**Electric height-adjustable dog-grooming table with an overhead frame for tethers**

**Who and why**
- Grooming salons and vets. Lifting heavy dogs injures staff; a dog should step on low and be worked on at standing height.

**Use**
- Dogs up to 90 kg, standing anywhere on a surface of at least 1,050 x 500 mm.
- Surface no higher than 350 mm at its lowest and at least 950 mm at its highest; level within 1°.
- Full lift with the heaviest dog in 60 s or less. Height holds without power.
- 20 full lifts a working day for eight years: 40,000.
- Hands stay on the dog: foot control that stops when released and survives a 700 N stamp.
- Two tethers, each holding a 250 N downward pull; at least 750 mm clear under the crossbar.
- Power for two 230 V tools and USB devices; places for six hanging tools and 3 kg of loose ones.

**Limits**
- Floor space 1,550 x 750 mm, with everything that sticks out.
- 70 kg at most, so that two people can carry it.
- Must not tip when a dog on it pushes sideways with 150 N at surface level.
- Finger gaps to ISO 13854 (25 mm); electrical safety to EN 60335-1.
- Indoors, with hair, splashes and disinfectant. Floors are uneven. The surface must come off for washing.

**Business**
- 3,000 a year.
- Works cost aim: €480.
- We make metal furniture for salons and clinics. Casting, machining, sheet work, tube work, welding, plating, painting, plastics, rubber, joinery, sewing and electrical assembly are all available in-house or from regular suppliers.

---

**Getting from 350 to 950 mm**

The surface has to travel at least 600 mm and still shut to 350 mm. A 90 kg dog weighs 883 N; I design for 1,000 N, plus 400 N for the top, the overhead frame and half the lifting gear.

A telescopic column is tidy, but under a 50 mm top it has only 300 mm to shut into. Three nested tubes of that length give 600 mm with no overlap at all, so it needs a fourth. A scissor set across the table has room for arms of about 700 mm. Base, tracks and top take up 225 mm, so the arms must rise 950 - 225 = 725 mm, which these can't do even upright.

A single scissor lying lengthwise wins. Its arms are 1,150 mm between end pivots and reach 950 mm at 39.1°. The equal arms are pinned at their middles, so the top rises straight and level. The scissor stays under the top, which suits the floor space.

The right ends are pinned and the left ends roll. The rollers need holding from above as well as below: with the load midway between the top's supports, the outer frame's lower rollers push upward with half the lifted weight. So each track is a folded 3 mm channel, 49 mm high inside for a 48 mm roller.

**Where the actuator pushes**

Thrust is worst at the bottom, where the arms lie at 4.5°. With the actuator's lower pin level with the base pivots, its lever arm would be 73 mm and the thrust about 22 kN. I drop that pin 88 mm below the pivots and put the upper pin on lugs above the inner arms. The lever arm becomes 213 mm, and the thrust 1,400 x 1,150 x 0.997 / 213 = 7.5 kN, or about 7.7 kN with friction.

One stock 10 kN, 24 V actuator covers that. Two smaller ones would need synchronising and would double the dearest bought part, so the cost aim settles it. Its 240 mm stroke carries the arms on to 50.5° and the surface to 1,112 mm. At 4.5 mm/s a loaded lift takes 53 s. Its screw locks itself, so the height holds without power.

At the bottom a limit switch halts the top frame 25 mm above four stop posts, which catch it if the drive gives way. Posts that met it would carry a dog's jump to the base rails, but would close on fingers. So the screw takes the jump: twice the 1,000 N makes 7.7 x 2,400 / 1,400 = 13.2 kN, and the actuator is specified to hold 14 kN at rest.

**Pivots beside a 25 mm gap**

The arms are 25 x 50 mm tube. I space inner arms, outer arms and tracks 25 mm apart for fingers. The price is that the inner arms' base pivots stand far inboard of their brackets.

The arms' ends need the gap too. The top's pivots sit 33 mm below it, and 15 x 6 mm flat bars pack its tracks down to match; 6 mm higher, the arms would come within 20 mm of the board. The top is 1,300 mm long and the base rails 1,249 mm. With 50 mm less the arms would pass the rim at 7 mm, and with 24 mm less the base's end tubes at 14 mm.

The thrust's horizontal part is 7.7 x 0.91 = 7.0 kN, so each base pivot takes about 3.5 kN, and 6 kN when a dog jumps on. That acts 87.5 mm from the bracket's face: 525 N·m, or 127 MPa in a 34.8 mm boss. At 29.8 mm it would be 202 MPa, too much for a welded joint that may be loaded so before every lift.

The pivots are 16 mm shoulder screws. Each is let 16 mm into a bored seat in its boss, leaving 34 mm free. Bending is 6,000 x 17 = 102 N·m, or 254 MPa in the shoulder. If the M12 thread took that bending, its root would see over 1,000 MPa. Flanged acetal bushes carry the motion without oil.

Arms, rails, tracks, brackets and bosses are S355; lightly loaded ties and rim are S235. Stock tube, sawn, drilled in jigs and MIG-welded, suits 3,000 a year and the cost aim better than castings with their patterns and machining. Most frame tube is 1.5 mm thick to keep the mass down; the inner arms are 3 mm, for the sake of the beam's weld. Lugs and plates are laser-cut, and tracks folded. The carbon-steel weldments are powder-coated, with bores, threads and earth points masked.

**A board that lifts out**

The board is 18 mm MDF with waterproof paint all round, a 2 mm rubber mat and a sealing edge band. It is cheap and routs to outline. It lies loose on two bearers inside a 50 mm rim: 30 mm of bearer, 18 of board and 2 of mat bring the surface flush.

Loose has a catch. A 90 kg dog at the long edge stands 97 mm outside a bearer: 86 N·m, against about 23 N·m from the board's own 12 kg. Four struts run from the bearers to the rim at the same height and carry the edges.

**Tethers, tools and pedals**

Two 22 mm square stainless posts slide in bushed sockets at the table's ends, and M10 star knobs clamp them. Braced corner pieces drop over the posts. Their bars telescope to suit the post spacing, and M8 knobs lock them. The tubes are polished 304, which stands chlorine-free disinfectant, and sliding where paint would scrape. A welded pin stops each post after 75 mm of drop, which keeps its end 34 mm above the base when the table is down.

Under the front edge go a bought plate with two mains sockets and two USB ports on a foam gasket, a sliding ABS tray, and a rail with six wire hooks. The outlet lead climbs the arms in welded conduits. Plastic bushes and rollers insulate the base, the two arm frames and the top from each other, so each has its own earth stud. The mains plug has a 30 mA residual current breaker.

Each pedal is a moulded ABS treadle over a sealed 24 V microswitch. Fully pressed, its skirt lies on the pedal base, so a stamp goes to the base and not the switch. Tray and pedals are injection moulded: their flanges and bosses come in one piece with the walls, and the volume can carry the tools. Actuator, control box, sockets, bushes, plugs and fasteners are bought.

**Putting it together**

Weld and coat the frames. Paint the board before its edge band and mat go on. Press in bushes and plugs; fit pedals, control box and feet. Pin the scissor at its centre, add rollers, run the lower ones into their tracks and fit the base pivots. Prop it open for the actuator. Run the top's tracks over the upper rollers and fit the top pivots. Then come wiring, tray, hooks and board; test earth, insulation and loaded travel; last, the overhead frame.

**Against the brief**

- Surface: met, 1,246 x 596 mm.
- Height: met, 316 to 1,112 mm, or 289 to 1,085 mm with the feet screwed in. The 797 mm of travel is more than asked; it comes with the long arms and the stock stroke.
- Level: roller clearance alone gives at most 2 mm over 731 mm, or 0.16°. Deflection is to be tested.
- 90 kg: the thrust is within the actuator's rating; the structure is to be load-tested.
- Lift time: met, 53 s. Holding without power: met by the self-locking screw.
- 40,000 lifts: to be tested. The toe of the beam's weld on the inner arms is a weak spot, and a crack there could drop the dog. In 1.5 mm tube I estimate 0.24 MPa there for each newton on the top. A dog that lands with 2,000 N would make 480 MPa, which lasts some 18,000 lifts. The 3 mm tube has 1.75 times the section modulus: 275 MPa and some 96,000 lifts, for 3.5 kg more. The rails' 2 mm tube would reach only 36,000. The upper axle is no better off: at a corner, that landing can put 2.6 kN on one roller, 88.5 mm outside its arm, and 293 MPa in the axle at its weld. Its life has to be worked out, and the axle thickened if that falls short. The beam's weld, the axle, the base pivots and the actuator are all to be tested with such jumps.
- Foot control: stops on release, met. The 700 N stamp is to be tested.
- Tethers: 250 N hangs on knob friction, to be tested. Clearance under the bar is met, 895 mm raised and 820 mm lowered.
- Tools: two 230 V sockets, two USB ports and six hooks, met. The tray is meant for 50 N, to be tested.
- Floor space: met with the tray pushed in, 1,442 x 675 mm, and about 705 mm wide with a hook swung forward. Pulled out, the tray makes it 814 mm, over the 750: it needs a stop after 87 mm, or the buyer has to say whether an open tray counts.
- Mass: about 67 kg by my estimate, over my own 55 kg aim but under 70 kg. Leads and weld metal come on top, so it is to be weighed.
- Tipping: met. The push makes 150 x 1.112 = 167 N·m; the table and a dog at the very edge resist with about 215 N·m.
- Finger gaps: missed at the rollers. The arms pass each other and the tracks at 25 mm, and the top halts 25 mm above its stops. The arms' ends keep 27 mm from the rim, and 25 mm from the board and from the base's end tubes. But the rollers close on their tracks, whose inner sides are open, and would crush a finger in there. The table moves only while a pedal is held. A guard has to be worked out that closes the tracks and leaves the axles their travel.
- Splashes and EN 60335-1: to be tested. The sockets have shutters but no splash lids, which must be added first. Hair in the tracks, and disinfectant on paint and plastics, need trials too.
- Uneven floors: met, by four screw feet with 27 mm of travel each.
- Washing: met for rinsing and wiping. The loose board comes off, and waterproof paint covers the underside, which as bare MDF would swell. Soaking is to be tested.
- Cost: not costed; parts and labour have to be priced against the €480. Stock tube, one actuator and the MDF board serve it.

Other points still open: the overhead frame lowers only 75 mm, and nothing but the clamps stops the posts being pulled out upward, so they need a catch below the sockets. The grip of the socket plate's clinch nuts needs a test. Powder will be thin on sharp laser-cut edges, which must be rounded before coating; the pedal base has a sharp inside corner, which needs a radius; and the tray mould's shut-off at the front opening has only 1° of slope, and needs more.

The model that follows has no guard over the tracks yet. I won't release it without one, or before the jump tests.

design.py (build123d, millimetres) builds the pieces and their assembly, and ends with product, the parts list, where each made piece names the folder of its shop programs. Its other words: bodies: what moves as one, the first standing still; joins: how the copies of a body hold; joints: a tree, each at 0 in the pose drawn; after: joints that move first; holds_by: the pair that keeps a setting, or hand, or load; stops: copies that meet at the end of a range; loops: pins that close a linkage; followers: pushed along until they touch; springs: their two ends; cables: drawn only; order: each copy with the way it comes from, and how far; show: about six seconds of the product at work; comes_out: pulls right out; slack: loose by nature, but captive; along: threaded on before the wire is fixed; flexes: a piece that bends as the hinge; in_place: wound, tied or threaded where it sits; carries: the load of its use; yearly: how many are made in a year; spec: the ratings, loads, sizes and flows of such a product; turn: leaves its place by turning. Part 1 of 3:

FILE: design.py
"""Electric scissor-lift grooming table with an overhead frame, standing at full height."""

from math import asin, atan2, cos, degrees, radians, sin, tan

from build123d import *


# Rectangular tube: width, height, wall, corner radius
FRAME = (25, 50, 1.5, 3)
RAIL_TUBE = (25, 50, 2, 4)
HEAVY = (25, 50, 3, 4.5)
LIGHT = (25, 30, 1.5, 3)
SLEEVE_TUBE, POST_TUBE, BRACE_TUBE = (25, 25, 1.2, 2.4), (22, 22, 2, 3), (20, 20, 1.2, 2.4)
TUBE_W, TUBE_H = FRAME[:2]
VENT_D = 4  # lets the air out of closed tubes while they are welded
PLUG_CAP, PLUG_DEPTH = 2.5, 10
FIX_D, FIX_CLEAR, RIVET_D, RIVET_L = 4, 4.5, 6, 8.5  # the M4 screws and rivet nuts that fix the fittings
STUD_L, STUD_FLANGE, TAG_T, TAG_L = 10, 1, 0.8, 14  # the earth studs and their ring terminals
MOUNT_T, MOUNT_GAP, MOUNT_SPAN = 1, 8, 24  # the mounts that tie down the leads
FINGER_GAP = 25  # ISO 13854: between the arms, and from them to the tracks, stop posts and brackets

# Base
BASE_Z = 65
DECK_Z = BASE_Z + TUBE_H
RAIL_L, RAIL_Y = 1249, 185
END_L, END_X = 660, (RAIL_L + TUBE_W) / 2
FOOT_Y, FOOT_D, FOOT_H = 310, 55, 20
FOOT_STUD, FOOT_SEAT, FOOT_DISC = 70, 10, 35  # the stud's flat head spreads the load over the sole
WELD_NUT_HOLE, KNOB_NUT_HOLE = 12.5, 10.5  # for the collars of DIN 929 M10 and M8
WELD_NUT_H, THIN_NUT_H, M10_PITCH = 8, 5, 1.5
TRACK_W, TRACK_H, TRACK_T, TRACK_L = 35, 55, 3, 485
TRACK_X, TRACK_Y = -610, RAIL_Y - TUBE_W / 2 + TRACK_W  # the closed end, and the back of the web
STOP_H, STOP_XS = 125, (-60, 500)  # the left posts leave the rollers a way into their tracks
LOW_H = 150.6  # from the deck to the top's underside with the actuator's rod fully in, a finger's gap above the stop posts
PACK_W, PACK_T = 15, 6  # the bars that pack the top's tracks down, so that the arms' ends keep a finger's gap from the board
BRACKET_H = 57
CRADLE_X, CRADLE_L = 325, 2 * RAIL_Y - TUBE_W
PLATE_W, PLATE_L, PLATE_H, PLATE_T = 210, 130, 23, 2
PLATE_X = (RAIL_L - PLATE_W) / 2

# Scissor
ARM, ARM_END, ANGLE = 1150, 25, 50.5  # between the end pivots, beyond them, and the slope at full height
OUTER_Y = RAIL_Y - TUBE_W - FINGER_GAP
INNER_Y = OUTER_Y - TUBE_W - FINGER_GAP
ROLLER_D, ROLLER_W, ROLLER_Y = 48, 22, RAIL_Y + 1
PIVOT_X, PIVOT_UP = 573, TRACK_T + ROLLER_D / 2
PIVOT_Z = DECK_Z + PIVOT_UP
RISE = ARM * sin(radians(ANGLE))
LOW_ANGLE = degrees(asin((LOW_H - 2 * PIVOT_UP - PACK_T) / ARM))
SEAT_D, LONG_SEAT_D, SEAT_PLAY = 25, 35, 0.2  # the holes that bosses and sleeves are welded into; the base's take the actuator's thrust
PIN_D, PIN_L, PIN_THREAD = 16, 50, 12  # ISO 7379 shoulder screw
PIN_SEAT = 16  # so much of its shoulder is let into the boss, which keeps bending off the thread
PIN_FREE = PIN_L - PIN_SEAT
BOSS_EDGE, BOSS_THREAD, BOSS_CORE, BOSS_DRILL = 1, PIN_SEAT + 21, 10.2, PIN_SEAT + 25
BOSS_Y = RAIL_Y + TUBE_W / 2 + 3  # the closed ends of the brackets' bosses
BOSS_L, LONG_BOSS_L = BOSS_Y - OUTER_Y - PIN_FREE / 2, BOSS_Y - INNER_Y - PIN_FREE / 2
SLEEVE_L, BUSH_D, BUSH_L, EDGE = PIN_FREE - 3, 18, 12, 0.5
AXLE_D, AXLE_L, AXLE_HOLE, JOURNAL_D = 20, 2 * ROLLER_Y + ROLLER_W + 10, 20.25, 15.9
SHOULDER_Y, GROOVE_Y, GROOVE_D, GROOVE_W = ROLLER_Y - ROLLER_W / 2 - 0.3, ROLLER_Y + ROLLER_W / 2 + 0.3, 12, 1.35  # DIN 6799 clip
TIE_AT = 450  # the cross tubes, from the centre pivot
BEAM_AT, BEAM_L = 205, 2 * INNER_Y + TUBE_W
CONDUIT, CONDUIT_L, CONDUIT_AT = (14, 1), 440, 295
CONDUIT_DROP = (TUBE_H + CONDUIT[0]) / 2
CONDUIT_SET = (TUBE_W - CONDUIT[0]) / 2  # each lies at the far edge of its arm, so that the lead turns between them on a radius over 4 d
LEAD_D = 7
TOP_CONDUIT_X, TOP_CONDUIT_UP = 270, 18  # along the front bearer
RIM_MOUNT_Y = -70  # a tie under the rim keeps the lead out of the gap that the outer arm's end closes on it

# Actuator
HEEL_X, HEEL_Z = 255, 54  # its lower pin, set low for leverage and to suit a stock stroke
HEAD_AT, HEAD_UP = 145, (TUBE_H + TUBE_W) / 2  # its upper pin, from the centre pivot along and above the inner arms
EYE_W, EYE_PIN, EYE_PIN_L, LUG_T, LUG_GAP, LUG_HOLE = 26, 10, 40, 6, 27.5, 10.3
WASHER = (8.4, 16, 1.6)  # ISO 7089 M8: bore, outside, thickness; the locknut clamps it on the pin's shoulder, where it covers the lug's hole
HOUSING_L, BARREL_D, BARREL_END, NOSE_L, ROD_D = 160, 32, 395, 20, 25
FULL_STROKE = 240  # its lower limit switch trips a finger's gap above the stop posts
BARREL_BORE, ROD_GUIDE_L = 28, 60  # the rod's guide is over two diameters long
BARREL_L = ROD_GUIDE_L + FULL_STROKE  # it reaches down into the housing, so that the guide never leaves it
LOAD, OWN_WEIGHT = 1000, 400  # newtons: the dog, and the top with its overhead frame and half the scissor
THRUST, HOLD, DRIVE_WATTS, SUPPLY_WATTS = 10000, 14000, 150, 200  # the two weights need 7700 N and 118 W to leave the bottom; a dog jumping on makes 13200 N

# Top
TOP_L, TOP_W = 1300, 650
UNDER_Z = PIVOT_Z + RISE + PIVOT_UP + PACK_T
TOP_Z = UNDER_Z + TUBE_H
RIM_X, RIM_Y = (TOP_L - TUBE_W) / 2, (TOP_W - TUBE_W) / 2
BEARER_L = TOP_L - 2 * TUBE_W  # the two tubes under the board
STRUT_X, STRUT_L = 420, RIM_Y - RAIL_Y - TUBE_W
BOARD_L, BOARD_W, BOARD_T, BOARD_R, MAT_T = 1240, 590, 18, 2, 2
BAND_T, BAND_LIP, BAND_SQUEEZE, MAT_LAP = 2, 1, 0.4, 3  # the band round the board's edge, whose lip seals on the rim, and the mat's lap over it
SOCKET_TUBE, SOCKET_L = (30, 30, 2, 4), 85
GUIDE_L, GUIDE_FLANGE, GUIDE_PLAY = 16, 2, 0.1  # the bushes that line both ends of a socket
SOCKET_X = (BEARER_L + SOCKET_TUBE[0]) / 2
SOCKET_AT = (SOCKET_L - TUBE_H) / 2  # its knob, above its middle
TRAY_X, TRAY_W, TRAY_L, TRAY_H, TRAY_LIP = 260, 206, 152, 84, 13
TRAY_Y = -(RIM_Y + RAIL_Y) / 2
TRAY_FLANGE, TRAY_EAR, TRAY_PLAY = 5, 4, 0.5
RUNNER_L, RUNNER_W, RUNNER_H, RUNNER_T = TRAY_L - 2 * TRAY_EAR, 18, 19, 2
RUNNER_X, RUNNER_SCREW = TRAY_W / 2 + TRAY_PLAY, 11.5  # its inner edge from the tray's middle, and its screws from that edge
TRAY_SCREWS = (2 * (RUNNER_X + RUNNER_SCREW), RIM_Y - RAIL_Y)
BOX_X, BOX_W, BOX_H, BOX_L, BOX_T = 20, 148, 92, 45, 1.5
FACE_W, FACE_H, FACE_T, FACE_SCREWS, FACE_THREAD = 146, 86, 9, 120.6, 3.5  # BS 4662 two-gang plate, with M3.5 screws
WINDOW, CLINCH_D = (104, 68, 4), 4.75
GASKET_T, GASKET_GAP, FACE_BOSS = 3, 2, 8  # the plate's two bosses set the gap that the gasket fills
GLAND_D, GLAND_HOLE, BOX_EARTH_X = 16, 16.3, -35
HOOK_RAIL_X, HOOK_RAIL_Y, HOOK_RAIL_L, HOOK_RAIL_D, HOOK_RAIL_SCREWS = -420, -315, 390, 14, 368
SPACER, SPACER_L = (10, 2.5), 8
HOOK_XS = (-527, -478, -431, -391, -348, -260)  # the hooks slide freely
HOOK_WIRE, HOOK_R = 3, 9
# The way of a bent piece: its start, its heading, then straights, each with the bend that follows and its radius
HOOK_WAY = Vector(-HOOK_R, -6).rotate(Axis.Z, 20), Vector(0, 1).rotate(Axis.Z, 20), [(6, -250, HOOK_R), (6, 50, 5), (33, 160, 7), (7, 0, 0)]

# Overhead frame
BAR_Z, POST_L, LEG_L = TOP_Z + 908, 1000, 138
SLACK = (SLEEVE_TUBE[0] - POST_TUBE[0]) / 2 - SLEEVE_TUBE[2]  # each knob pushes its tube this far off centre
POST_X = SOCKET_X - GUIDE_PLAY  # clamped against the inner side of its guides
FRAME_DROP, STOP_PIN_D, STOP_PIN_L = 75, 6, 8  # a pin behind each post keeps its end a finger's gap off the base with the table down
LEG_X = POST_X + SLACK
BAR_END = LEG_X - SLEEVE_TUBE[0] / 2
OUTER_BAR_L, INNER_BAR_L = 685, 775
BRACE_REACH, LEG_KNOB_DROP, BAR_KNOB_X = 86, 92, -33
LEG_TOP = BAR_Z + SLEEVE_TUBE[1] / 2
LEG_AT, BAR_AT = LEG_L / 2 - LEG_KNOB_DROP, BAR_KNOB_X - BAR_END + OUTER_BAR_L / 2  # the knobs, from the middles of their tubes
KNOB_D, KNOB_H, KNOB_STUD = 30, 13, 25
STAR_D, STAR_H, STAR_HUB, STAR_STUD, STAR_CORES = 60, 20, 18, 50, 20
EYE_X, EYE_WIRE, EYE_R, EYE_LEG = 245, 5, 8, 10
EYE_WAY = (-EYE_R, 0, 0), (0, -1, 0), [(EYE_LEG, 180, EYE_R), (EYE_LEG, 0, 0)]
SNAP_L, SNAP_MOUTH, SWIVEL = 32, 8, 30
STRAP_W, STRAP_T, STRAP_BEND, STRAP_SEAM, STRAP_GRIP = 15, 1.5, 3, 30, 0.2
ADJUSTER_DROP, NOOSE_DROP, SLIDER_DROP, LOOP_DROP = 140, 185, 250, 490  # below the snap hook's ring
LAYER = STRAP_T + 0.1
FOLD_R, FOLD_FLARE, NOOSE_R, NOOSE_FLARE = 2.25, 15, 10, 2.5

# Pedals, about the hinge line, with the toe toward -y
WALL, TREAD = 2.5, 4
PEDAL_W, PEDAL_L, PEDAL_H, PEDAL_HEEL, PEDAL_DRAFT, PEDAL_TRAVEL = 66, 105, 32, 15, 2, 8
PEDAL_MID = PEDAL_HEEL - PEDAL_L / 2
PEDAL_PITCH, PEDAL_SETBACK = 112, 24
HINGE_Z, HINGE_D, HINGE_L, HINGE_KNURL, HINGE_RUN = 22, 4, 65, 4.2, 4.3
SPRING_Y, SPRING_D, SPRING_WIRE, SPRING_L = -70, 14, 1.2, PEDAL_H - TREAD - WALL
PEDAL_SCREWS, SCREW_D, PILOT_D, CLEAR_D = [(-18, -5), (18, -70)], 3.5, 2.8, 4
SPOUT_AT, SPOUT_D, SPOUT_BORE, SPOUT_HOLE = (8, -50), 10, 5, 11
SWITCH_Y, SWITCH_Z, SWITCH_W, SWITCH_SCREWS, SWITCH_PILOT, SWITCH_POST = -23, 14, 6.4, 9.5, 1.7, 7
LEVER_Y, LEVER_Z, LEVER_L, LEVER_SLOPE = SWITCH_Y + 8, SWITCH_Z + 8, 25, 9  # it trips 8.8 +-1.5 above the screws
NUB_Y, NUB_R = SWITCH_Y - 14, 1.8  # takes the lever from 11.8 to 6.7 above the screws
NUB_Z = LEVER_Z + (LEVER_Y - NUB_Y + NUB_R) * tan(radians(LEVER_SLOPE))

# Control box, behind an upright plate on the rear rail
CONTROL_X, CONTROL_Z, CONTROL_L, CONTROL_H, CONTROL_W = 472, 135, 140, 110, 60
CONTROL_SCREWS, CONTROL_SCREW_UP, INSERT_L = 104, 45, 10
BACK_L, BACK_H, BACK_UP = 134, 110, 15  # the plate, and its middle above the box's
EARTH_X, ARM_EARTH_AT, RIM_EARTH_Y = 580, ARM / 2 - 35, 95

SIDES = (-1, 1)
FLIP = Rot(180, 0, 0)
UP = (Align.CENTER, Align.CENTER, Align.MIN)
DOWN = (Align.CENTER, Align.CENTER, Align.MAX)


def scissor(angle):
    """The inner frame's place at a slope: its origin is the centre pivot, and +x runs to its fixed pivot."""
    return Pos(PIVOT_X - ARM / 2 * cos(radians(angle)), 0, PIVOT_Z + ARM / 2 * sin(radians(angle))) * Rot(0, angle, 0)


def reach(angle):
    """From the actuator's lower pin to its upper pin."""
    return (scissor(angle) * Pos(-HEAD_AT, 0, HEAD_UP)).position - Vector(HEEL_X, 0, HEEL_Z)


EXTENDED = reach(ANGLE).length
STROKE = EXTENDED - reach(LOW_ANGLE).length


def bight(lead, radius, flare):
    """After a straight lead the strap flares out, turns round, and closes in to run back beside itself."""
    run = (radius * cos(radians(flare)) - LAYER / 2 - STRAP_BEND * (1 - cos(radians(flare)))) / sin(radians(flare))
    return [(lead, -flare, STRAP_BEND), (run, 180 + 2 * flare, radius), (run, -flare, STRAP_BEND)]


def bight_l(radius, flare):
    """From where the strap begins to flare to the centre of its turn."""
    return bight(0, radius, flare)[1][0] * cos(radians(flare)) + (STRAP_BEND + radius) * sin(radians(flare))


FOLD_L, NOOSE_L = bight_l(FOLD_R, FOLD_FLARE), LOOP_DROP - NOOSE_DROP - NOOSE_R - bight_l(NOOSE_R, NOOSE_FLARE)
WRAP_RUN = (FOLD_R * (1 + cos(radians(FOLD_FLARE))) - LAYER - STRAP_BEND * (1 - cos(radians(FOLD_FLARE)))) / sin(radians(FOLD_FLARE))
LEASH_WAY = (LAYER / 2, -NOOSE_DROP - STRAP_SEAM, 0), (0, 1, 0), [
    *bight(NOOSE_DROP + STRAP_SEAM - FOLD_L, FOLD_R, FOLD_FLARE), (ADJUSTER_DROP - FOLD_L, -180 - FOLD_FLARE, FOLD_R), (WRAP_RUN, FOLD_FLARE, STRAP_BEND), (STRAP_SEAM, 0, 0)]
LOOP_WAY = (-LAYER / 2, 0, 0), (0, -1, 0), [*bight(NOOSE_L, NOOSE_R, NOOSE_FLARE), (NOOSE_L, 0, 0)]


def tube(section, length):
    """A length of rectangular tube along x."""
    w, h, wall, r = section
    with BuildPart() as part:
        with BuildSketch(Plane.YZ):
            RectangleRounded(w, h, r)
            RectangleRounded(w - 2 * wall, h - 2 * wall, r - wall, mode=Mode.SUBTRACT)
        extrude(amount=length / 2, both=True)
    return part.part


def pipe(d, wall, length):
    """A length of round tube along x."""
    with BuildPart() as part:
        with BuildSketch(Plane.YZ):
            Circle(d / 2)
            Circle(d / 2 - wall, mode=Mode.SUBTRACT)
        extrude(amount=length / 2, both=True)
    return part.part


def channel(width, height, t):
    """The section of a folded U that stands on y = 0, with an inside radius of one thickness."""
    with BuildSketch() as section:
        RectangleRounded(width, 4 * height, 2 * t, align=(Align.CENTER, Align.MIN))
        with Locations((0, t)):
            RectangleRounded(width - 2 * t, 4 * height, t, align=(Align.CENTER, Align.MIN), mode=Mode.SUBTRACT)
        Rectangle(width, 2 * height, mode=Mode.INTERSECT)
    return section.sketch


def course(start, heading, path):
    """The centre line of bent wire or strap, in the xy plane."""
    at, way = Vector(start), Vector(heading)
    with BuildLine() as line:
        for straight, angle, radius in path:
            Line(at, at + way * straight)
            if angle:
                arc = JernArc(at + way * straight, way, radius, angle)
                at, way = arc @ 1, arc % 1
    return line.wire()


# Base

def make_end_tube():
    with BuildPart() as part:
        add(tube(FRAME, END_L))
        with Locations(Plane.YX.offset(TUBE_H / 2)), Locations((0, -FOOT_Y), (0, FOOT_Y)):
            Hole(WELD_NUT_HOLE / 2, 5)
    return part.part


def make_rail():
    with BuildPart() as part:
        add(tube(RAIL_TUBE, RAIL_L))
        with Locations(Plane.YX.offset(TUBE_H / 2)):
            Hole(VENT_D / 2, 5)
    return part.part


def make_track():
    with BuildPart() as part:
        with BuildSketch(Plane.YZ):
            add(channel(TRACK_H, TRACK_W, TRACK_T))
        extrude(amount=TRACK_L)
    return part.part


def make_track_end():
    with BuildPart() as part:
        with BuildSketch(Plane.YZ):
            Rectangle(TRACK_H, TRACK_W, align=(Align.CENTER, Align.MIN))
            fillet(vertices().group_by(Axis.Y)[0], 2 * TRACK_T)
        extrude(amount=TRACK_T)
    return part.part


def make_packer():
    """A flat bar between a bearer and the top's track."""
    with BuildPart() as part:
        Box(TRACK_L, PACK_W, PACK_T, align=DOWN)
    return part.part


def make_stop_post():
    return tube(LIGHT, STOP_H - PLUG_CAP)


def bracket(seat, packed=0):
    """Its welded end, at -x, is longer by what the track beside it is packed."""
    with BuildPart() as part:
        add(Pos(-packed / 2, 0, 0) * tube(HEAVY, BRACKET_H + packed))
        with Locations(Plane.XZ), Locations((PIVOT_UP - BRACKET_H / 2, 0)):
            Hole(seat / 2)
    return part.part


def make_bracket():
    return bracket(LONG_SEAT_D)


def make_top_bracket():
    return bracket(SEAT_D, PACK_T)


def boss(seat, length):
    """Holds a shoulder screw by its shoulder, in a bored seat that opens at z = 0, and by its thread beyond."""
    core = BOSS_CORE / 2
    with BuildPart() as part:
        Cylinder((seat - SEAT_PLAY) / 2, length, align=DOWN)
        chamfer(edges().filter_by(GeomType.CIRCLE), BOSS_EDGE)
        CounterBoreHole(PIN_THREAD / 2, PIN_D / 2, PIN_SEAT, BOSS_THREAD)
        Hole(core, BOSS_DRILL)
        with Locations((0, 0, -BOSS_DRILL)):
            Cone(0, core, core / tan(radians(59)), align=DOWN, mode=Mode.SUBTRACT)
        chamfer(edges().group_by(Axis.Z)[-1].sort_by(SortBy.RADIUS)[0], EDGE)
    return part.part


def make_boss():
    return boss(SEAT_D, BOSS_L)


def make_long_boss():
    return boss(LONG_SEAT_D, LONG_BOSS_L)


def vented(section, length):
    """A cross tube that is welded shut at both ends."""
    with BuildPart() as part:
        add(tube(section, length))
        with Locations(Plane.XZ.offset(section[0] / 2)):
            Hole(VENT_D / 2, 5)
    return part.part


def make_cradle():
    return vented(HEAVY, CRADLE_L)


def make_heel_lug():
    """About the actuator's lower pin; its jaws lie over and under the cradle."""
    face, under, over = CRADLE_X - TUBE_H / 2 - HEEL_X, BASE_Z - HEEL_Z - 0.1, BASE_Z + TUBE_W - HEEL_Z + 0.1
    with BuildPart() as part:
        with BuildSketch():
            Polygon((0, -14), (face + 25, -8), (face + 25, under), (face, under), (face, over), (face + 40, over), (face + 40, over + 6), (face, over + 9), (-5, 13), align=None)
            Circle(14)
            Circle(LUG_HOLE / 2, mode=Mode.SUBTRACT)
        extrude(amount=LUG_T)
    return part.part


def make_pedal_plate():
    """Drawn lying on its face; the edge at y = 0 is welded to the rail."""
    corner = 2 * PLATE_T
    with BuildPart() as part:
        with BuildSketch(Plane.XZ):
            add(channel(PLATE_W, PLATE_H, PLATE_T))
        extrude(amount=corner - PLATE_L)
        with BuildSketch(Plane.YZ):
            add(channel(2 * PLATE_L, PLATE_H, PLATE_T))
            split(bisect_by=Plane.YZ)
        extrude(amount=PLATE_W / 2 - corner, both=True)
        with Locations((0, PEDAL_SETBACK)), GridLocations(PEDAL_PITCH, 0, 2, 1):
            with Locations(*[(x, -y) for x, y in PEDAL_SCREWS]):
                Hole(CLEAR_D / 2)
            with Locations((SPOUT_AT[0], -SPOUT_AT[1])):
                Hole(SPOUT_HOLE / 2)
    return part.part


def make_control_plate():
    """About the middle of the control box."""
    with BuildPart() as part:
        with BuildSketch():
            with Locations((0, BACK_UP)):
                RectangleRounded(BACK_L, BACK_H, 8)
            with Locations((0, CONTROL_SCREW_UP)), GridLocations(CONTROL_SCREWS, 0, 2, 1):
                Circle(FIX_CLEAR / 2, mode=Mode.SUBTRACT)
        extrude(amount=PLATE_T)
    return part.part


def make_foot():
    with BuildPart() as part:
        with BuildSketch(Plane.XZ):
            Polygon((0, 0), (FOOT_D / 2, 0), (FOOT_D / 2, 9), (12, FOOT_H), (0, FOOT_H), align=None)
            fillet(vertices().group_by(Axis.X)[-1].sort_by(Axis.Y)[-1], 6)
        revolve(axis=Axis.Z)
        with Locations(Pos(0, 0, FOOT_SEAT) * FLIP):
            add(make_foot_stud(), mode=Mode.SUBTRACT)
    return part.part


# Scissor

def arm_tube(section):
    with BuildPart() as part:
        add(tube(section, ARM + 2 * ARM_END))
        with Locations(Plane.XZ):
            with Locations((0, 0), (ARM / 2, 0)):
                Hole(SEAT_D / 2)
            with Locations((-ARM / 2, 0)):
                Hole(AXLE_HOLE / 2)
    return part.part

def make_arm():
    return arm_tube(FRAME)


def make_inner_arm():
    """Its thicker wall is for the beam's weld, which takes the jolt of a dog jumping on."""
    return arm_tube(HEAVY)


def make_inner_tie():
    return vented(FRAME, 2 * INNER_Y - TUBE_W)


def make_outer_tie():
    return vented(FRAME, 2 * OUTER_Y - TUBE_W)


def make_beam():
    return tube(HEAVY, BEAM_L)


def make_head_lug():
    """About the actuator's upper pin; it butts on the beam."""
    with BuildPart() as part:
        with BuildSketch():
            Rectangle(BEAM_AT - HEAD_AT - TUBE_H / 2, TUBE_W, align=(Align.MAX, Align.CENTER))
            Circle(TUBE_W / 2)
            Circle(LUG_HOLE / 2, mode=Mode.SUBTRACT)
        extrude(amount=LUG_T)
    return part.part


def make_sleeve():
    with BuildPart() as part:
        Cylinder((SEAT_D - SEAT_PLAY) / 2, SLEEVE_L)
        chamfer(edges().filter_by(GeomType.CIRCLE), EDGE)
        Hole(BUSH_D / 2)
    return part.part


def make_axle():
    with BuildPart() as part:
        Cylinder(JOURNAL_D / 2, AXLE_L)
        chamfer(edges().filter_by(GeomType.CIRCLE), EDGE)
        Cylinder(AXLE_D / 2, 2 * SHOULDER_Y)
        with BuildSketch(Plane.XZ), Locations(*[(GROOVE_D / 2, side * (GROOVE_Y + GROOVE_W / 2)) for side in SIDES]):
            Rectangle(AXLE_D, GROOVE_W, align=(Align.MIN, Align.CENTER))
        revolve(axis=Axis.Z, mode=Mode.SUBTRACT)
    return part.part

def make_roller():
    """Tread and hub on a web with six ribs; the tread has no draft, so it bears across its width."""
    half = ROLLER_W / 2
    with BuildPart() as part:
        Cylinder(ROLLER_D / 2, half, align=UP)
        with BuildSketch(Plane.XY.offset(half)):
            Circle(ROLLER_D / 2 - 3.2)
            Circle(11.2, mode=Mode.SUBTRACT)
            with PolarLocations(0, 3, angular_range=180):
                Rectangle(ROLLER_D, 1.8, mode=Mode.SUBTRACT)
        extrude(amount=1.75 - half, taper=2, mode=Mode.SUBTRACT)
        Cone(JOURNAL_D / 2 + 0.1, JOURNAL_D / 2 + 0.25, half, align=UP, mode=Mode.SUBTRACT)
        mirror(about=Plane.XY)
    return part.part


def make_conduit():
    return pipe(*CONDUIT, CONDUIT_L)


# Top

def mitred(blank, *ends):
    """Cuts a tube at 45 degrees through each x, leaving its -y face the longer."""
    with BuildPart() as part:
        add(blank)
        for x in ends:
            split(bisect_by=Plane((x, 0, 0), z_dir=(-x / abs(x), -1, 0)))
    return part.part


def make_rim_side():
    """The holes take rivet nuts; at the rear they vent the rim."""
    with BuildPart() as part:
        add(mitred(tube(FRAME, TOP_L), -RIM_X, RIM_X))
        with Locations(Pos(TRAY_X, 0, -TUBE_H / 2) * FLIP), GridLocations(TRAY_SCREWS[0], 0, 2, 1):
            Hole(RIVET_D / 2, 5)
        with Locations(Pos(HOOK_RAIL_X, HOOK_RAIL_Y + RIM_Y, -TUBE_H / 2) * FLIP), GridLocations(HOOK_RAIL_SCREWS, 0, 2, 1):
            Hole(RIVET_D / 2, 5)
    return part.part


def make_rim_end():
    """From the post socket to a corner."""
    length = (TOP_W - SOCKET_TUBE[0]) / 2
    return mitred(Pos(TOP_W / 2 - length / 2, 0, 0) * tube(FRAME, length), RIM_Y)


def make_bearer():
    with BuildPart() as part:
        add(tube(LIGHT, BEARER_L))
        with Locations(Pos(TRAY_X, 0, -LIGHT[1] / 2) * FLIP), GridLocations(TRAY_SCREWS[0], 0, 2, 1):
            Hole(RIVET_D / 2, 5)
    return part.part


def make_strut():
    return vented(LIGHT, STRUT_L)


def clamp_tube(section, length, at, hole):
    """A square sleeve with a hole in its +z wall for a knob's stud."""
    with BuildPart() as part:
        add(tube(section, length))
        with Locations((at, 0, section[1] / 2)):
            Hole(hole / 2, 5)
    return part.part


def make_post_socket():
    return clamp_tube(SOCKET_TUBE, SOCKET_L, SOCKET_AT, WELD_NUT_HOLE)


def panel(beyond, thickness):
    """The board's outline, grown all round."""
    with BuildPart() as part:
        with BuildSketch():
            RectangleRounded(BOARD_L + 2 * beyond, BOARD_W + 2 * beyond, BOARD_R + beyond)
        extrude(amount=thickness)
    return part.part


def make_board():
    return panel(0, BOARD_T)


def make_mat():
    return panel(MAT_LAP, MAT_T)


def bin_body(inset):
    """The tray's tub, solid, hanging from z = 0."""
    with BuildPart() as part:
        with BuildSketch():
            Rectangle(TRAY_W - 2 * inset, TRAY_L - 2 * inset)
        extrude(amount=inset - TRAY_H, taper=1)
        fillet(edges().filter_by(lambda edge: edge.center().Z < -1), 4 - inset)
    return part.part


def make_tray():
    """Open at the front above a low lip. It hangs by a flange along each side, whose ears stop it against the runners."""
    with BuildPart() as part:
        with BuildSketch():
            Rectangle(TRAY_W + 2 * TRAY_FLANGE, TRAY_L)
            with Locations((0, (TRAY_EAR - TRAY_L) / 2)):
                Rectangle(TRAY_W + 2 * (TRAY_FLANGE + TRAY_EAR), TRAY_EAR)
        extrude(amount=-WALL)
        add(bin_body(0))
        add(bin_body(WALL), mode=Mode.SUBTRACT)
        with BuildSketch(Plane.XZ), Locations((0, TRAY_LIP - TRAY_H / 2)):
            Trapezoid(TRAY_W - 13, TRAY_H, 89, rotation=180)
        extrude(amount=TRAY_L, mode=Mode.SUBTRACT)
    return part.part


def make_runner():
    """An extruded strip, hanging from z = 0: a groove for the tray's flange opens toward -y, and a web stiffens the far edge."""
    t, groove = RUNNER_T, WALL + TRAY_PLAY
    with BuildPart() as part:
        with BuildSketch(Plane.YZ):
            Polygon((0, 0), (0, -t), (TRAY_FLANGE, -t), (TRAY_FLANGE, -t - groove), (0, -t - groove), (0, -2 * t - groove), (TRAY_FLANGE + t, -2 * t - groove),
                    (TRAY_FLANGE + t, -t), (RUNNER_W - t, -t), (RUNNER_W - t, -RUNNER_H), (RUNNER_W, -RUNNER_H), (RUNNER_W, 0), align=None)
        extrude(amount=RUNNER_L / 2, both=True)
        with Locations((0, RUNNER_SCREW)), GridLocations(TRAY_SCREWS[1], 0, 2, 1):
            Hole(FIX_CLEAR / 2, t)
    return part.part


def make_outlet_box():
    """Front, top and bottom, drawn lying on the front. The box back closes it, and the seam is welded all round."""
    with BuildPart() as part:
        with BuildSketch(Plane.YZ):
            add(channel(BOX_H, BOX_L, BOX_T))
        extrude(amount=BOX_W / 2, both=True)
        with BuildSketch():
            RectangleRounded(*WINDOW)
            with GridLocations(FACE_SCREWS, 0, 2, 1):
                Circle(CLINCH_D / 2)
        extrude(amount=BOX_T, mode=Mode.SUBTRACT)
    return part.part


def make_box_back():
    """Back and both ends; the corners of the ends follow the outlet box's bends."""
    with BuildPart() as part:
        with BuildSketch(Plane.XZ):
            add(channel(BOX_W, BOX_L - BOX_T, BOX_T))
        extrude(amount=BOX_H / 2 - BOX_T, both=True)
        fillet(edges().filter_by(Axis.X).group_by(Axis.Z)[-1], BOX_T)
        Hole(GLAND_HOLE / 2)
    return part.part


def make_gasket():
    """Drawn at its free thickness; the socket plate squeezes it by a third."""
    with BuildPart() as part:
        with BuildSketch():
            RectangleRounded(FACE_W, FACE_H, 2)
            RectangleRounded(*WINDOW, mode=Mode.SUBTRACT)
            with GridLocations(FACE_SCREWS, 0, 2, 1):
                Circle(FACE_BOSS / 2 + 0.5, mode=Mode.SUBTRACT)
        extrude(amount=GASKET_T)
    return part.part


def make_hook_rail():
    with BuildPart() as part:
        Cylinder(HOOK_RAIL_D / 2, HOOK_RAIL_L, rotation=(0, 90, 0))
        with GridLocations(HOOK_RAIL_SCREWS, 0, 2, 1):
            Hole(FIX_CLEAR / 2)
    return part.part


def make_spacer():
    return pipe(*SPACER, SPACER_L)


def bent_wire(d, start, heading, path):
    with BuildPart() as part:
        with BuildSketch(Plane(start, z_dir=heading)):
            Circle(d / 2)
        sweep(path=course(start, heading, path))
    return part.part


def make_hook():
    return bent_wire(HOOK_WIRE, *HOOK_WAY)


# Overhead frame

def make_post():
    return tube(POST_TUBE, POST_L)


def make_leg():
    return clamp_tube(SLEEVE_TUBE, LEG_L, LEG_AT, KNOB_NUT_HOLE)


def make_outer_bar():
    return clamp_tube(SLEEVE_TUBE, OUTER_BAR_L, BAR_AT, KNOB_NUT_HOLE)


def make_inner_bar():
    return tube(POST_TUBE, INNER_BAR_L)


def make_brace():
    half = BRACE_REACH * cos(radians(45))
    with BuildPart() as part:
        add(mitred(tube(BRACE_TUBE, 3 * half), -half, half))
        with Locations(Plane.ZX.offset(BRACE_TUBE[0] / 2)):
            Hole(VENT_D / 2, 5)
    return part.part


def make_eye():
    return bent_wire(EYE_WIRE, *EYE_WAY)


def make_knob():
    """The mould parts at z = 0, where the bolt's head bears."""
    with BuildPart() as part:
        with BuildSketch(Plane.XZ):
            Polygon((0, -4), (8, -4), (KNOB_D / 2, 0), (KNOB_D / 2 - 0.5, KNOB_H - 4), (0, KNOB_H - 4), align=None)
            fillet(vertices().group_by(Axis.Y)[-1].sort_by(Axis.X)[-1], 5)
        revolve(axis=Axis.Z)
        with PolarLocations(KNOB_D / 2 + 3, 6):  # finger flutes
            Cone(4.7, 5.3, 2 * KNOB_H, mode=Mode.SUBTRACT)
        add(make_knob_stud(), mode=Mode.SUBTRACT)
    return part.part


def make_star_knob():
    """Three lobes on a hub; the mould parts at z = 0, where the bolt's head bears."""
    with BuildPart() as part:
        with BuildSketch(Plane.XZ):
            Polygon((0, -STAR_HUB), (10, -STAR_HUB), (12, 0), (STAR_D / 2, 0), (STAR_D / 2 - 0.5, STAR_H), (0, STAR_H), align=None)
            fillet(vertices().group_by(Axis.Y)[-1].sort_by(Axis.X)[-1], 6)
        revolve(axis=Axis.Z)
        with PolarLocations(STAR_D / 2 + 7, 3, start_angle=60):
            Cone(19.2, 20.8, 3 * STAR_H, mode=Mode.SUBTRACT)
        with PolarLocations(STAR_CORES, 3):  # cored from behind
            Cone(6, 5.5, STAR_H - 5, align=UP, mode=Mode.SUBTRACT)
        add(make_star_stud(), mode=Mode.SUBTRACT)
    return part.part


def strap(start, heading, path):
    with BuildPart() as part:
        with BuildSketch(Plane(start, x_dir=(1, 0, 0), z_dir=heading)):
            Rectangle(STRAP_T, STRAP_W)
        sweep(path=course(start, heading, path))
    return part.part


def make_leash():
    """Up from the noose through the adjuster and the snap hook's ring, and down again to a seam round the adjuster's middle bar."""
    return strap(*LEASH_WAY)


def make_loop():
    """The noose: both its ends are box-stitched to the leash."""
    return strap(*LOOP_WAY)


# Pedals

def pedal_block(inset, floor, top):
    """The pedal's drafted outline, drawn in by inset, between two heights."""
    with BuildPart() as part:
        with BuildSketch(Plane.XY.offset(floor)), Locations((0, PEDAL_MID)):
            RectangleRounded(PEDAL_W - 2 * inset, PEDAL_L - 2 * inset, 8 - inset)
        extrude(amount=top - floor, taper=PEDAL_DRAFT)
    return part.part


def spigot(x, y, z, outer, inner, height):
    """A drafted hollow boss."""
    with BuildPart() as part:
        with Locations((x, y, z)):
            Cone(outer / 2, outer / 2 - 0.02 * height, height, align=UP)
            Cone(inner / 2, inner / 2 + 0.02 * height, height, align=UP, mode=Mode.SUBTRACT)
    return part.part


def make_pedal_base():
    """A floor with a wall that closes the gap under the treadle and rises to two hinge lugs."""
    low, toe, high = 11, 16, HINGE_Z + 4.5
    with BuildPart() as part:
        with BuildSketch(Plane.XY.offset(WALL)), Locations((0, PEDAL_MID)):
            RectangleRounded(PEDAL_W - 6, PEDAL_L - 12, 6)
        extrude(amount=high - WALL, taper=PEDAL_DRAFT)
        with BuildSketch(Plane.XY.offset(WALL)), Locations((0, PEDAL_MID)):
            RectangleRounded(PEDAL_W - 13, PEDAL_L - 18, 3)
        extrude(amount=high, taper=-1, mode=Mode.SUBTRACT)
        with BuildSketch(Plane.YZ):
            Polygon((-PEDAL_L, WALL), (PEDAL_HEEL, WALL), (PEDAL_HEEL, low), (6, low), (4.5, high), (-4.5, high), (-8, low), (SPOUT_AT[1], low), (-PEDAL_L, toe), align=None)
        extrude(amount=PEDAL_W, both=True, mode=Mode.INTERSECT)
        add(pedal_block(0, 0, WALL))
        add(spigot(0, SPRING_Y, WALL, SPRING_D - 3, 7.5, 4))
        for x, y in PEDAL_SCREWS:
            with Locations((x, y, WALL)):
                Cone(3.8, 3.6, 7, align=UP)
            with Locations((x, y, 0)):
                Cone(PILOT_D / 2 - 0.05, PILOT_D / 2 + 0.05, WALL + 7, align=UP, mode=Mode.SUBTRACT)
        with Locations((*SPOUT_AT, 0)):  # takes the lead through the pedal plate
            Cone(SPOUT_D / 2 - 0.1, SPOUT_D / 2, 3, align=DOWN)
            Hole(SPOUT_BORE / 2)
        with BuildSketch(Plane.XY.offset(WALL)), Locations((-(SWITCH_W + SWITCH_POST) / 2, SWITCH_Y)), GridLocations(0, SWITCH_SCREWS, 1, 2):
            Rectangle(SWITCH_POST, 4.8)
        extrude(amount=SWITCH_Z + 1, taper=0.5)
        with Locations(Plane.YZ), Locations((SWITCH_Y, SWITCH_Z)), GridLocations(SWITCH_SCREWS, 0, 2, 1):
            Hole(SWITCH_PILOT / 2, SWITCH_W + SWITCH_POST)
        with Locations(Plane.YZ), Locations((0, HINGE_Z)):
            Hole(HINGE_RUN / 2)
    return part.part


def treadle_body(inset, top=PEDAL_H):
    with BuildPart() as part:
        add(pedal_block(inset, WALL, top))
        fillet(edges().group_by(Axis.Z)[-1], 4 - inset)
    return part.part


def make_treadle():
    """At rest its heel stands on the base; pressed, its sloping skirt lies down on it."""
    with BuildPart() as part:
        add(treadle_body(0))
        add(treadle_body(WALL, PEDAL_H - TREAD), mode=Mode.SUBTRACT)
        split(bisect_by=Plane(Pos(0, 0, HINGE_Z) * Rot(-PEDAL_TRAVEL, 0, 0) * Pos(0, 0, WALL - HINGE_Z)))
        with Locations(Pos(0, 0, PEDAL_H - TREAD) * FLIP):
            add(spigot(0, -SPRING_Y, 0, SPRING_D - 3, 7.5, 4))
            with Locations((0, -NUB_Y)):
                Cone(NUB_R + 0.1, NUB_R, PEDAL_H - TREAD - NUB_Z, align=UP)
        with Locations(Plane.YZ), Locations((0, HINGE_Z)):
            Hole(HINGE_D / 2)
    return part.part


def make_pedal_spring():
    with BuildPart() as part:
        Cylinder(SPRING_D / 2, SPRING_L, align=UP)
        Hole(SPRING_D / 2 - SPRING_WIRE)
    return part.part


# Bought parts

def hexagon(flats, height, bore=0):
    with BuildPart() as part:
        with BuildSketch():
            RegularPolygon(flats / 2, 6, major_radius=False)
        extrude(amount=height)
        if bore:
            Hole(bore / 2)
    return part.part


def bolt(d, length, flats, head):
    with BuildPart() as part:
        add(hexagon(flats, head))
        Cylinder(d / 2, length, align=DOWN)
    return part.part


def weld_nut(d, flats, height, hole, collar):
    """DIN 929: its collar centres it in the hole."""
    with BuildPart() as part:
        add(hexagon(flats, height))
        Cylinder(hole / 2 - 0.05, collar, align=DOWN)
        Hole(d / 2)
    return part.part


def make_foot_stud():
    """An elevator bolt: a flat head, and a square neck that keys it in the foot."""
    with BuildPart() as part:
        Cylinder(FOOT_DISC / 2, 3, align=UP)
        Box(10.5, 10.5, 4, align=DOWN)
        Cylinder(5, FOOT_STUD, align=DOWN)
    return part.part


def make_knob_stud():
    return bolt(8, KNOB_STUD, 13, 5.3)


def make_star_stud():
    return bolt(10, STAR_STUD, 16, 6.4)


def pan_screw(d, length):
    with BuildPart() as part:
        Cylinder(d, 0.78 * d, align=UP)
        fillet(edges().sort_by(Axis.Z)[-1], 0.3 * d)
        Cylinder(d / 2, length, align=DOWN)
    return part.part


def shoulder_screw(d, length, thread, thread_length, head, head_height, key):
    with BuildPart() as part:
        Cylinder(head / 2, head_height, align=UP)
        chamfer(edges().sort_by(Axis.Z)[-1], 1)
        Cylinder(d / 2 - 0.02, length, align=DOWN)  # ground to f9
        Cylinder(thread / 2, length + thread_length, align=DOWN)
        with Locations((0, 0, head_height / 2)):
            add(hexagon(key, head_height), mode=Mode.SUBTRACT)
    return part.part


def make_washer():
    bore, d, t = WASHER
    with BuildPart() as part:
        Cylinder(d / 2, t, align=UP)
        Hole(bore / 2)
    return part.part


def make_clinch_nut():
    with BuildPart() as part:
        Cylinder(3.55, 1.5, align=UP)
        Cylinder(CLINCH_D / 2, 1.4, align=DOWN)
        Hole(FACE_THREAD / 2)
    return part.part


def make_screw_cap():
    with BuildPart() as part:
        Cylinder(FACE_THREAD + 0.33, 2, align=DOWN)
    return part.part


def make_stop_pin():
    with BuildPart() as part:
        Cylinder(STOP_PIN_D / 2, STOP_PIN_L, align=UP)
        chamfer(edges().sort_by(Axis.Z)[-1], EDGE)
    return part.part


def make_rivet_nut():
    with BuildPart() as part:
        Cylinder(RIVET_D / 2, RIVET_L, align=DOWN)  # without its thin lip and the bulge that grips behind the wall
        Hole(FIX_D / 2)
    return part.part


def make_hinge_pin():
    with BuildPart() as part:
        Cylinder(HINGE_D / 2, HINGE_L, align=DOWN)
        Cylinder(HINGE_KNURL / 2, WALL, align=DOWN)
    return part.part


def make_bush():
    with BuildPart() as part:
        Cylinder(12, 1, align=UP)
        Cylinder(BUSH_D / 2 + 0.05, BUSH_L - 1, align=DOWN)
        Hole(PIN_D / 2 + 0.05)
    return part.part


def make_clip():
    with BuildPart() as part:
        Cylinder(11.5, 1.3, align=UP)
        Hole(GROOVE_D / 2)
        Box(12, 10.5, 3, align=(Align.MIN, Align.CENTER, Align.CENTER), mode=Mode.SUBTRACT)
    return part.part


def plug(section):
    """Closes a tube whose end lies at x = 0, from +x."""
    w, h, wall, r = section
    with BuildPart() as part:
        with BuildSketch(Plane.YZ):
            RectangleRounded(w, h, r)
        extrude(amount=PLUG_CAP)
        with BuildSketch(Plane.YZ):  # its ribs are drawn as one, bent back by the tube
            RectangleRounded(w - 2 * wall + 0.06, h - 2 * wall + 0.06, r - wall + 0.03)
            Rectangle(w - 2 * wall - 4, h - 2 * wall - 4, mode=Mode.SUBTRACT)
        extrude(amount=-PLUG_DEPTH)
    return part.part


def make_guide():
    """Lines a socket whose end lies at x = 0, from +x."""
    w, _, wall, r = SOCKET_TUBE
    bore = POST_TUBE[0] + 2 * GUIDE_PLAY
    with BuildPart() as part:
        with BuildSketch(Plane.YZ):
            RectangleRounded(w, w, r)
        extrude(amount=GUIDE_FLANGE)
        with BuildSketch(Plane.YZ):  # its sprung ribs, which take up the tubes' tolerance, are drawn as one
            RectangleRounded(w - 2 * wall + 0.06, w - 2 * wall + 0.06, r - wall + 0.03)
        extrude(amount=-GUIDE_L)
        with BuildSketch(Plane.YZ):
            RectangleRounded(bore, bore, POST_TUBE[3])
        extrude(amount=GUIDE_L, both=True, mode=Mode.SUBTRACT)
    return part.part


def make_edge_band():
    """Covers the board's edge; its lip is drawn as it is before the rim bends it."""
    with BuildPart() as part:
        add(panel(BAND_T, BOARD_T))
        with BuildSketch(Plane.XY.offset(BOARD_T - 2 * BAND_LIP)):
            RectangleRounded(BEARER_L + 2 * BAND_SQUEEZE, TOP_W - 2 * TUBE_W + 2 * BAND_SQUEEZE, 1)
        extrude(amount=BAND_LIP)
        add(make_board(), mode=Mode.SUBTRACT)
    return part.part


def make_grommet():
    """Lines the mouth of a conduit, from +x, and grips the lead, so that each bight keeps its length."""
    d, wall = CONDUIT
    with BuildPart() as part, Locations(Rot(0, 90, 0)):
        Cylinder(d / 2, 2, align=UP)
        Cylinder(d / 2 - wall + 0.2, 12, align=DOWN)
        Hole(LEAD_D / 2 - 0.2)
    return part.part

def make_actuator_housing():
    """Gear housing and motor, about the lower pin, with the stroke along z."""
    with BuildPart() as part:
        with BuildSketch(Plane.XZ):
            Polygon((-24, 24), (18, 24), (64, 56), (64, 84), (24, 84), (24, HOUSING_L), (-24, HOUSING_L), align=None)
        extrude(amount=28, both=True)
        fillet(edges(), 7)
        with Locations((38, 4, 70)):
            Cylinder(29, HOUSING_L - 76, align=UP)
        fillet(edges(Select.LAST).filter_by(GeomType.CIRCLE).filter_by(lambda edge: edge.radius > 20).sort_by(Axis.Z)[-1], 2)
        with BuildSketch(Plane.XZ):
            Circle(13)
            Rectangle(26, 30, align=(Align.CENTER, Align.MIN))
            Circle(EYE_PIN / 2 + 0.05, mode=Mode.SUBTRACT)
        extrude(amount=EYE_W / 2, both=True)
        with Locations((0, 0, HOUSING_L)):
            Hole(BARREL_D / 2, HOUSING_L - BARREL_END + BARREL_L)
    return part.part


def make_actuator_barrel():
    with BuildPart() as part:
        with Locations((0, 0, BARREL_END)):
            Cylinder(BARREL_D / 2, BARREL_L, align=DOWN)
            Hole(BARREL_BORE / 2)
    return part.part


def make_actuator_nose():
    with BuildPart() as part:
        with Locations((0, 0, BARREL_END)):
            Cylinder(17, NOSE_L, align=UP)
            chamfer(edges().sort_by(Axis.Z)[-1], 2)
            Hole(ROD_D / 2 + 0.1)
    return part.part


def make_actuator_rod():
    with BuildPart() as part:
        with Locations((0, 0, BARREL_END)):
            Cylinder(BARREL_BORE / 2 - 0.1, ROD_GUIDE_L, align=DOWN)
            Cylinder(ROD_D / 2, EXTENDED - BARREL_END, align=UP)
        with Locations(Pos(0, 0, EXTENDED) * Rot(90, 0, 0)):
            Cylinder(13, EYE_W)
            Hole(EYE_PIN / 2 + 0.05)
    return part.part

def make_control_box():
    """Hangs from z = 0 by two threaded inserts."""
    with BuildPart() as part:
        Box(CONTROL_L, CONTROL_H, CONTROL_W, align=DOWN)
        fillet(edges().filter_by(Axis.Z) + edges().group_by(Axis.Z)[0], 8)
        with Locations((0, CONTROL_SCREW_UP)), GridLocations(CONTROL_SCREWS, 0, 2, 1):
            Hole(FIX_D / 2, INSERT_L)
    return part.part


def make_socket_plate():
    """Two mains sockets and two USB-A ports, with three terminals behind."""
    with BuildPart() as part:
        Box(FACE_W, FACE_H, FACE_T, align=UP)
        fillet(edges().group_by(Axis.Z)[-1], 2)
        Box(100, 64, 18, align=DOWN)
        with GridLocations(FACE_SCREWS, 0, 2, 1):
            Cylinder(FACE_BOSS / 2, GASKET_GAP, align=DOWN)
        with Locations((0, -20, -18)), GridLocations(14, 0, 3, 1):
            Box(8, 8, 4, align=DOWN)
        with BuildSketch(Plane.XY.offset(FACE_T)):
            with Locations((0, 22)), GridLocations(31, 0, 2, 1):
                Rectangle(13, 5.5)
            with GridLocations(78, 0, 2, 1):
                Rectangle(5, 14)
                with Locations((0, -20)), GridLocations(20, 0, 2, 1):
                    RectangleRounded(9, 6, 2)
        extrude(amount=-18, mode=Mode.SUBTRACT)
        with Locations((0, 22, FACE_T)):  # the seam between the two USB modules
            Box(0.6, 30, 0.5, align=DOWN, mode=Mode.SUBTRACT)
        with Locations((0, 0, FACE_T)), GridLocations(FACE_SCREWS, 0, 2, 1):
            CounterBoreHole(FACE_THREAD / 2 + 0.2, FACE_THREAD + 0.3, FACE_T - 4)
    return part.part


def make_gland():
    with BuildPart() as part:
        add(bolt(GLAND_D, 8, 19, 3.5))
        Cylinder(7.6, 25, align=UP)
        with Locations((0, 0, 5.5)):
            Cylinder(10.6, 19.5, align=UP)
        chamfer(edges().sort_by(Axis.Z)[-1], 3)
        Hole(5)
    return part.part


def make_earth_stud():
    with BuildPart() as part:
        Cylinder(2.75, STUD_FLANGE, align=UP)
        Cylinder(FIX_D / 2, STUD_L, align=UP)
    return part.part


def make_earth_tag():
    with BuildPart() as part:
        Cylinder(4, TAG_T, align=UP)
        Box(TAG_L, 4, TAG_T, align=(Align.MIN, Align.CENTER, Align.MIN))
        Hole(2.15)
    return part.part


def make_tie_mount():
    """The leads pass along y."""
    with BuildPart() as part:
        Box(19, 19, MOUNT_T, align=UP)
        with BuildSketch(Plane.XZ), Locations((0, MOUNT_T + MOUNT_GAP / 2)):  # the tie is drawn slack
            RectangleRounded(MOUNT_SPAN + 2, MOUNT_GAP + 2, 2)
            Rectangle(MOUNT_SPAN, MOUNT_GAP, mode=Mode.SUBTRACT)
        extrude(amount=1.5, both=True)
    return part.part


def make_mains_plug():
    """With a residual current breaker, and its test and reset buttons."""
    with BuildPart() as part:
        Box(36, 44, 70, align=DOWN)
        fillet(edges(), 5)
        Cylinder(18, 18, align=UP)
        with Locations((0, 0, 18)), GridLocations(19, 0, 2, 1):
            Cylinder(2.4, 19, align=UP)
        with Locations(Plane.YZ.offset(18)), Locations((0, -25), (0, -45)):
            Cylinder(5, 1.5, align=UP)
    return part.part


def make_switch():
    with BuildPart() as part:
        with Locations((0, SWITCH_Y, SWITCH_Z - 3)):
            Box(SWITCH_W, 20, 9.5, align=UP)
            Box(SWITCH_W, 20, 6, align=DOWN)  # the potting round its lead
        with Locations(Plane.YZ), Locations((SWITCH_Y, SWITCH_Z)), GridLocations(SWITCH_SCREWS, 0, 2, 1):
            Hole(1.2)
        with Locations((0, LEVER_Y, LEVER_Z)):
            with GridLocations(SWITCH_W - 1.2, 0, 2, 1):
                Box(1.2, 3, 3)
            Cylinder(0.65, SWITCH_W, rotation=(0, 90, 0), mode=Mode.SUBTRACT)
    return part.part


def make_switch_lever():
    with BuildPart() as part, Locations(Pos(0, LEVER_Y, LEVER_Z) * Rot(-LEVER_SLOPE, 0, 0)):
        Box(3.6, LEVER_L, 0.3, align=(Align.CENTER, Align.MAX, Align.MAX))
        Cylinder(0.6, SWITCH_W, rotation=(0, 90, 0))
    return part.part


def make_snap_hook():
    """Hangs from its origin; the strap's ring turns on a swivel."""
    with BuildPart() as part:
        with Locations(Pos(0, 0, -4) * Rot(0, 90, 0)):
            Torus(5.5, 1.5)
        with Locations(Pos(0, 0, -EYE_WIRE / 2) * Rot(-90 - SNAP_MOUTH, 0, 0)):
            Box(4, EYE_WIRE - 1, 10, align=UP, mode=Mode.SUBTRACT)  # the spring gate
        with Locations((0, 0, -9)):
            Cylinder(3.2, SNAP_L - 16, align=DOWN)
        with Locations(Pos(0, 0, -12) * Rot(0, 90, 0)):
            Cylinder(1.5, 12, align=UP)
        with Locations(Pos(0, 0, -SNAP_L) * Rot(0, 0, SWIVEL)):
            Cylinder(1.4, STRAP_W + 4, rotation=(90, 0, 0))
            with GridLocations(0, STRAP_W + 4, 1, 2), Locations((0, 0, 3)):
                Box(3.4, 3, 10)
            with Locations((0, 0, 7)):
                Box(3.4, STRAP_W + 7, 3)
    return part.part


def make_slider():
    """Squeezes the two sides of the noose together."""
    with BuildPart() as part:
        with BuildSketch(Plane.XZ):
            RectangleRounded(LAYER + STRAP_T + 4, STRAP_W + 4, 2)
            Rectangle(LAYER + STRAP_T - 2 * STRAP_GRIP, STRAP_W, mode=Mode.SUBTRACT)
        extrude(amount=7, both=True)
    return part.part


def make_adjuster():
    """A three-bar slide, about its middle bar."""
    bar = FOLD_R - STRAP_T / 2
    outer = FOLD_R + LAYER + STRAP_T / 2 + bar - STRAP_GRIP  # the leash weaves between the bars, but is drawn straight
    with BuildPart() as part:
        with BuildSketch(), Locations((0, 0), (outer, -7), (outer, 7)):
            Circle(bar)
        extrude(amount=STRAP_W / 2 + 1, both=True)
        with BuildSketch(Plane.XY.offset(STRAP_W / 2 + 0.5), Plane.XY.offset(-STRAP_W / 2 - 3)), Locations((outer / 2, 0)):
            RectangleRounded(outer + 4, 18, 2)
        extrude(amount=2.5)
    return part.part


def across(place, y):
    """Two places, front and rear, y off the middle, with +z pointing outward."""
    return [place * Pos(0, side * y, 0) * Rot(-90 * side, 0, 0) for side in SIDES]


def ends(places, length):
    """Both ends of each tube, with +x pointing out of it."""
    return [place * Rot(0, 0, turn) * Pos(length / 2, 0, 0) for place in places for turn in (0, 180)]


def each(places, *moves):
    """Every move made from every place."""
    return [place * move for place in places for move in moves]


UPRIGHT, CROSSWISE, FLAT = Rot(0, -90, 0), Rot(0, 0, 90), Rot(0, 0, 90) * Rot(90, 0, 0)
INNER = scissor(ANGLE)
OUTER = INNER * Rot(0, -2 * ANGLE, 0)
BASE_PIVOT, TOP_PIVOT = INNER * Pos(ARM / 2, 0, 0), OUTER * Pos(ARM / 2, 0, 0)
HEEL, HEAD = Pos(HEEL_X, 0, HEEL_Z), INNER * Pos(-HEAD_AT, 0, HEAD_UP)
ACTUATOR = HEEL * Rot(0, degrees(atan2(reach(ANGLE).X, reach(ANGLE).Z)), 0)
BOX = Pos(BOX_X, FACE_T + GASKET_GAP + BOX_L - TOP_W / 2, UNDER_Z - BOX_H / 2) * Rot(90, 0, 0)
FACE = BOX * Pos(0, 0, BOX_L + GASKET_GAP)
TRAY = Pos(TRAY_X, TRAY_Y, UNDER_Z)
CONTROL = Pos(CONTROL_X, RAIL_Y + TUBE_W / 2 + PLATE_T, CONTROL_Z) * Rot(90, 0, 0)
HOOK_RAIL = Pos(HOOK_RAIL_X, HOOK_RAIL_Y, UNDER_Z - SPACER_L - HOOK_RAIL_D / 2)
MAINS_PLUG = Pos(-300, 0, 18) * Rot(0, -90, 0)

END_TUBES = [Pos(side * END_X, 0, BASE_Z + TUBE_H / 2) * CROSSWISE for side in SIDES]
FEET = [Pos(x * END_X, y * FOOT_Y, 0) for x in SIDES for y in SIDES]
TRACKS = each(across(Pos(TRACK_X, 0, DECK_Z + TRACK_H / 2), TRACK_Y) + across(Pos(TRACK_X, 0, UNDER_Z - PACK_T - TRACK_H / 2), TRACK_Y), FLIP)
STOPS = [Pos(x, side * RAIL_Y, DECK_Z + (STOP_H - PLUG_CAP) / 2) * UPRIGHT for x in STOP_XS for side in SIDES]
BRACKETS = [Pos(PIVOT_X, side * RAIL_Y, z + way * BRACKET_H / 2) * Rot(0, -90 * way, 0) for z, way in ((DECK_Z, 1), (UNDER_Z - PACK_T, -1)) for side in SIDES]
PLATE = Pos(PLATE_X, -RAIL_Y - TUBE_W / 2, BASE_Z + PLATE_H)
PEDALS = [PLATE * Pos(side * PEDAL_PITCH / 2, -PEDAL_SETBACK, 0) for side in SIDES]
ARMS = [frame * Pos(0, side * y, 0) for frame, y in ((INNER, INNER_Y), (OUTER, OUTER_Y)) for side in SIDES]
SLEEVES = across(BASE_PIVOT, INNER_Y) + across(OUTER, OUTER_Y) + across(TOP_PIVOT, OUTER_Y)
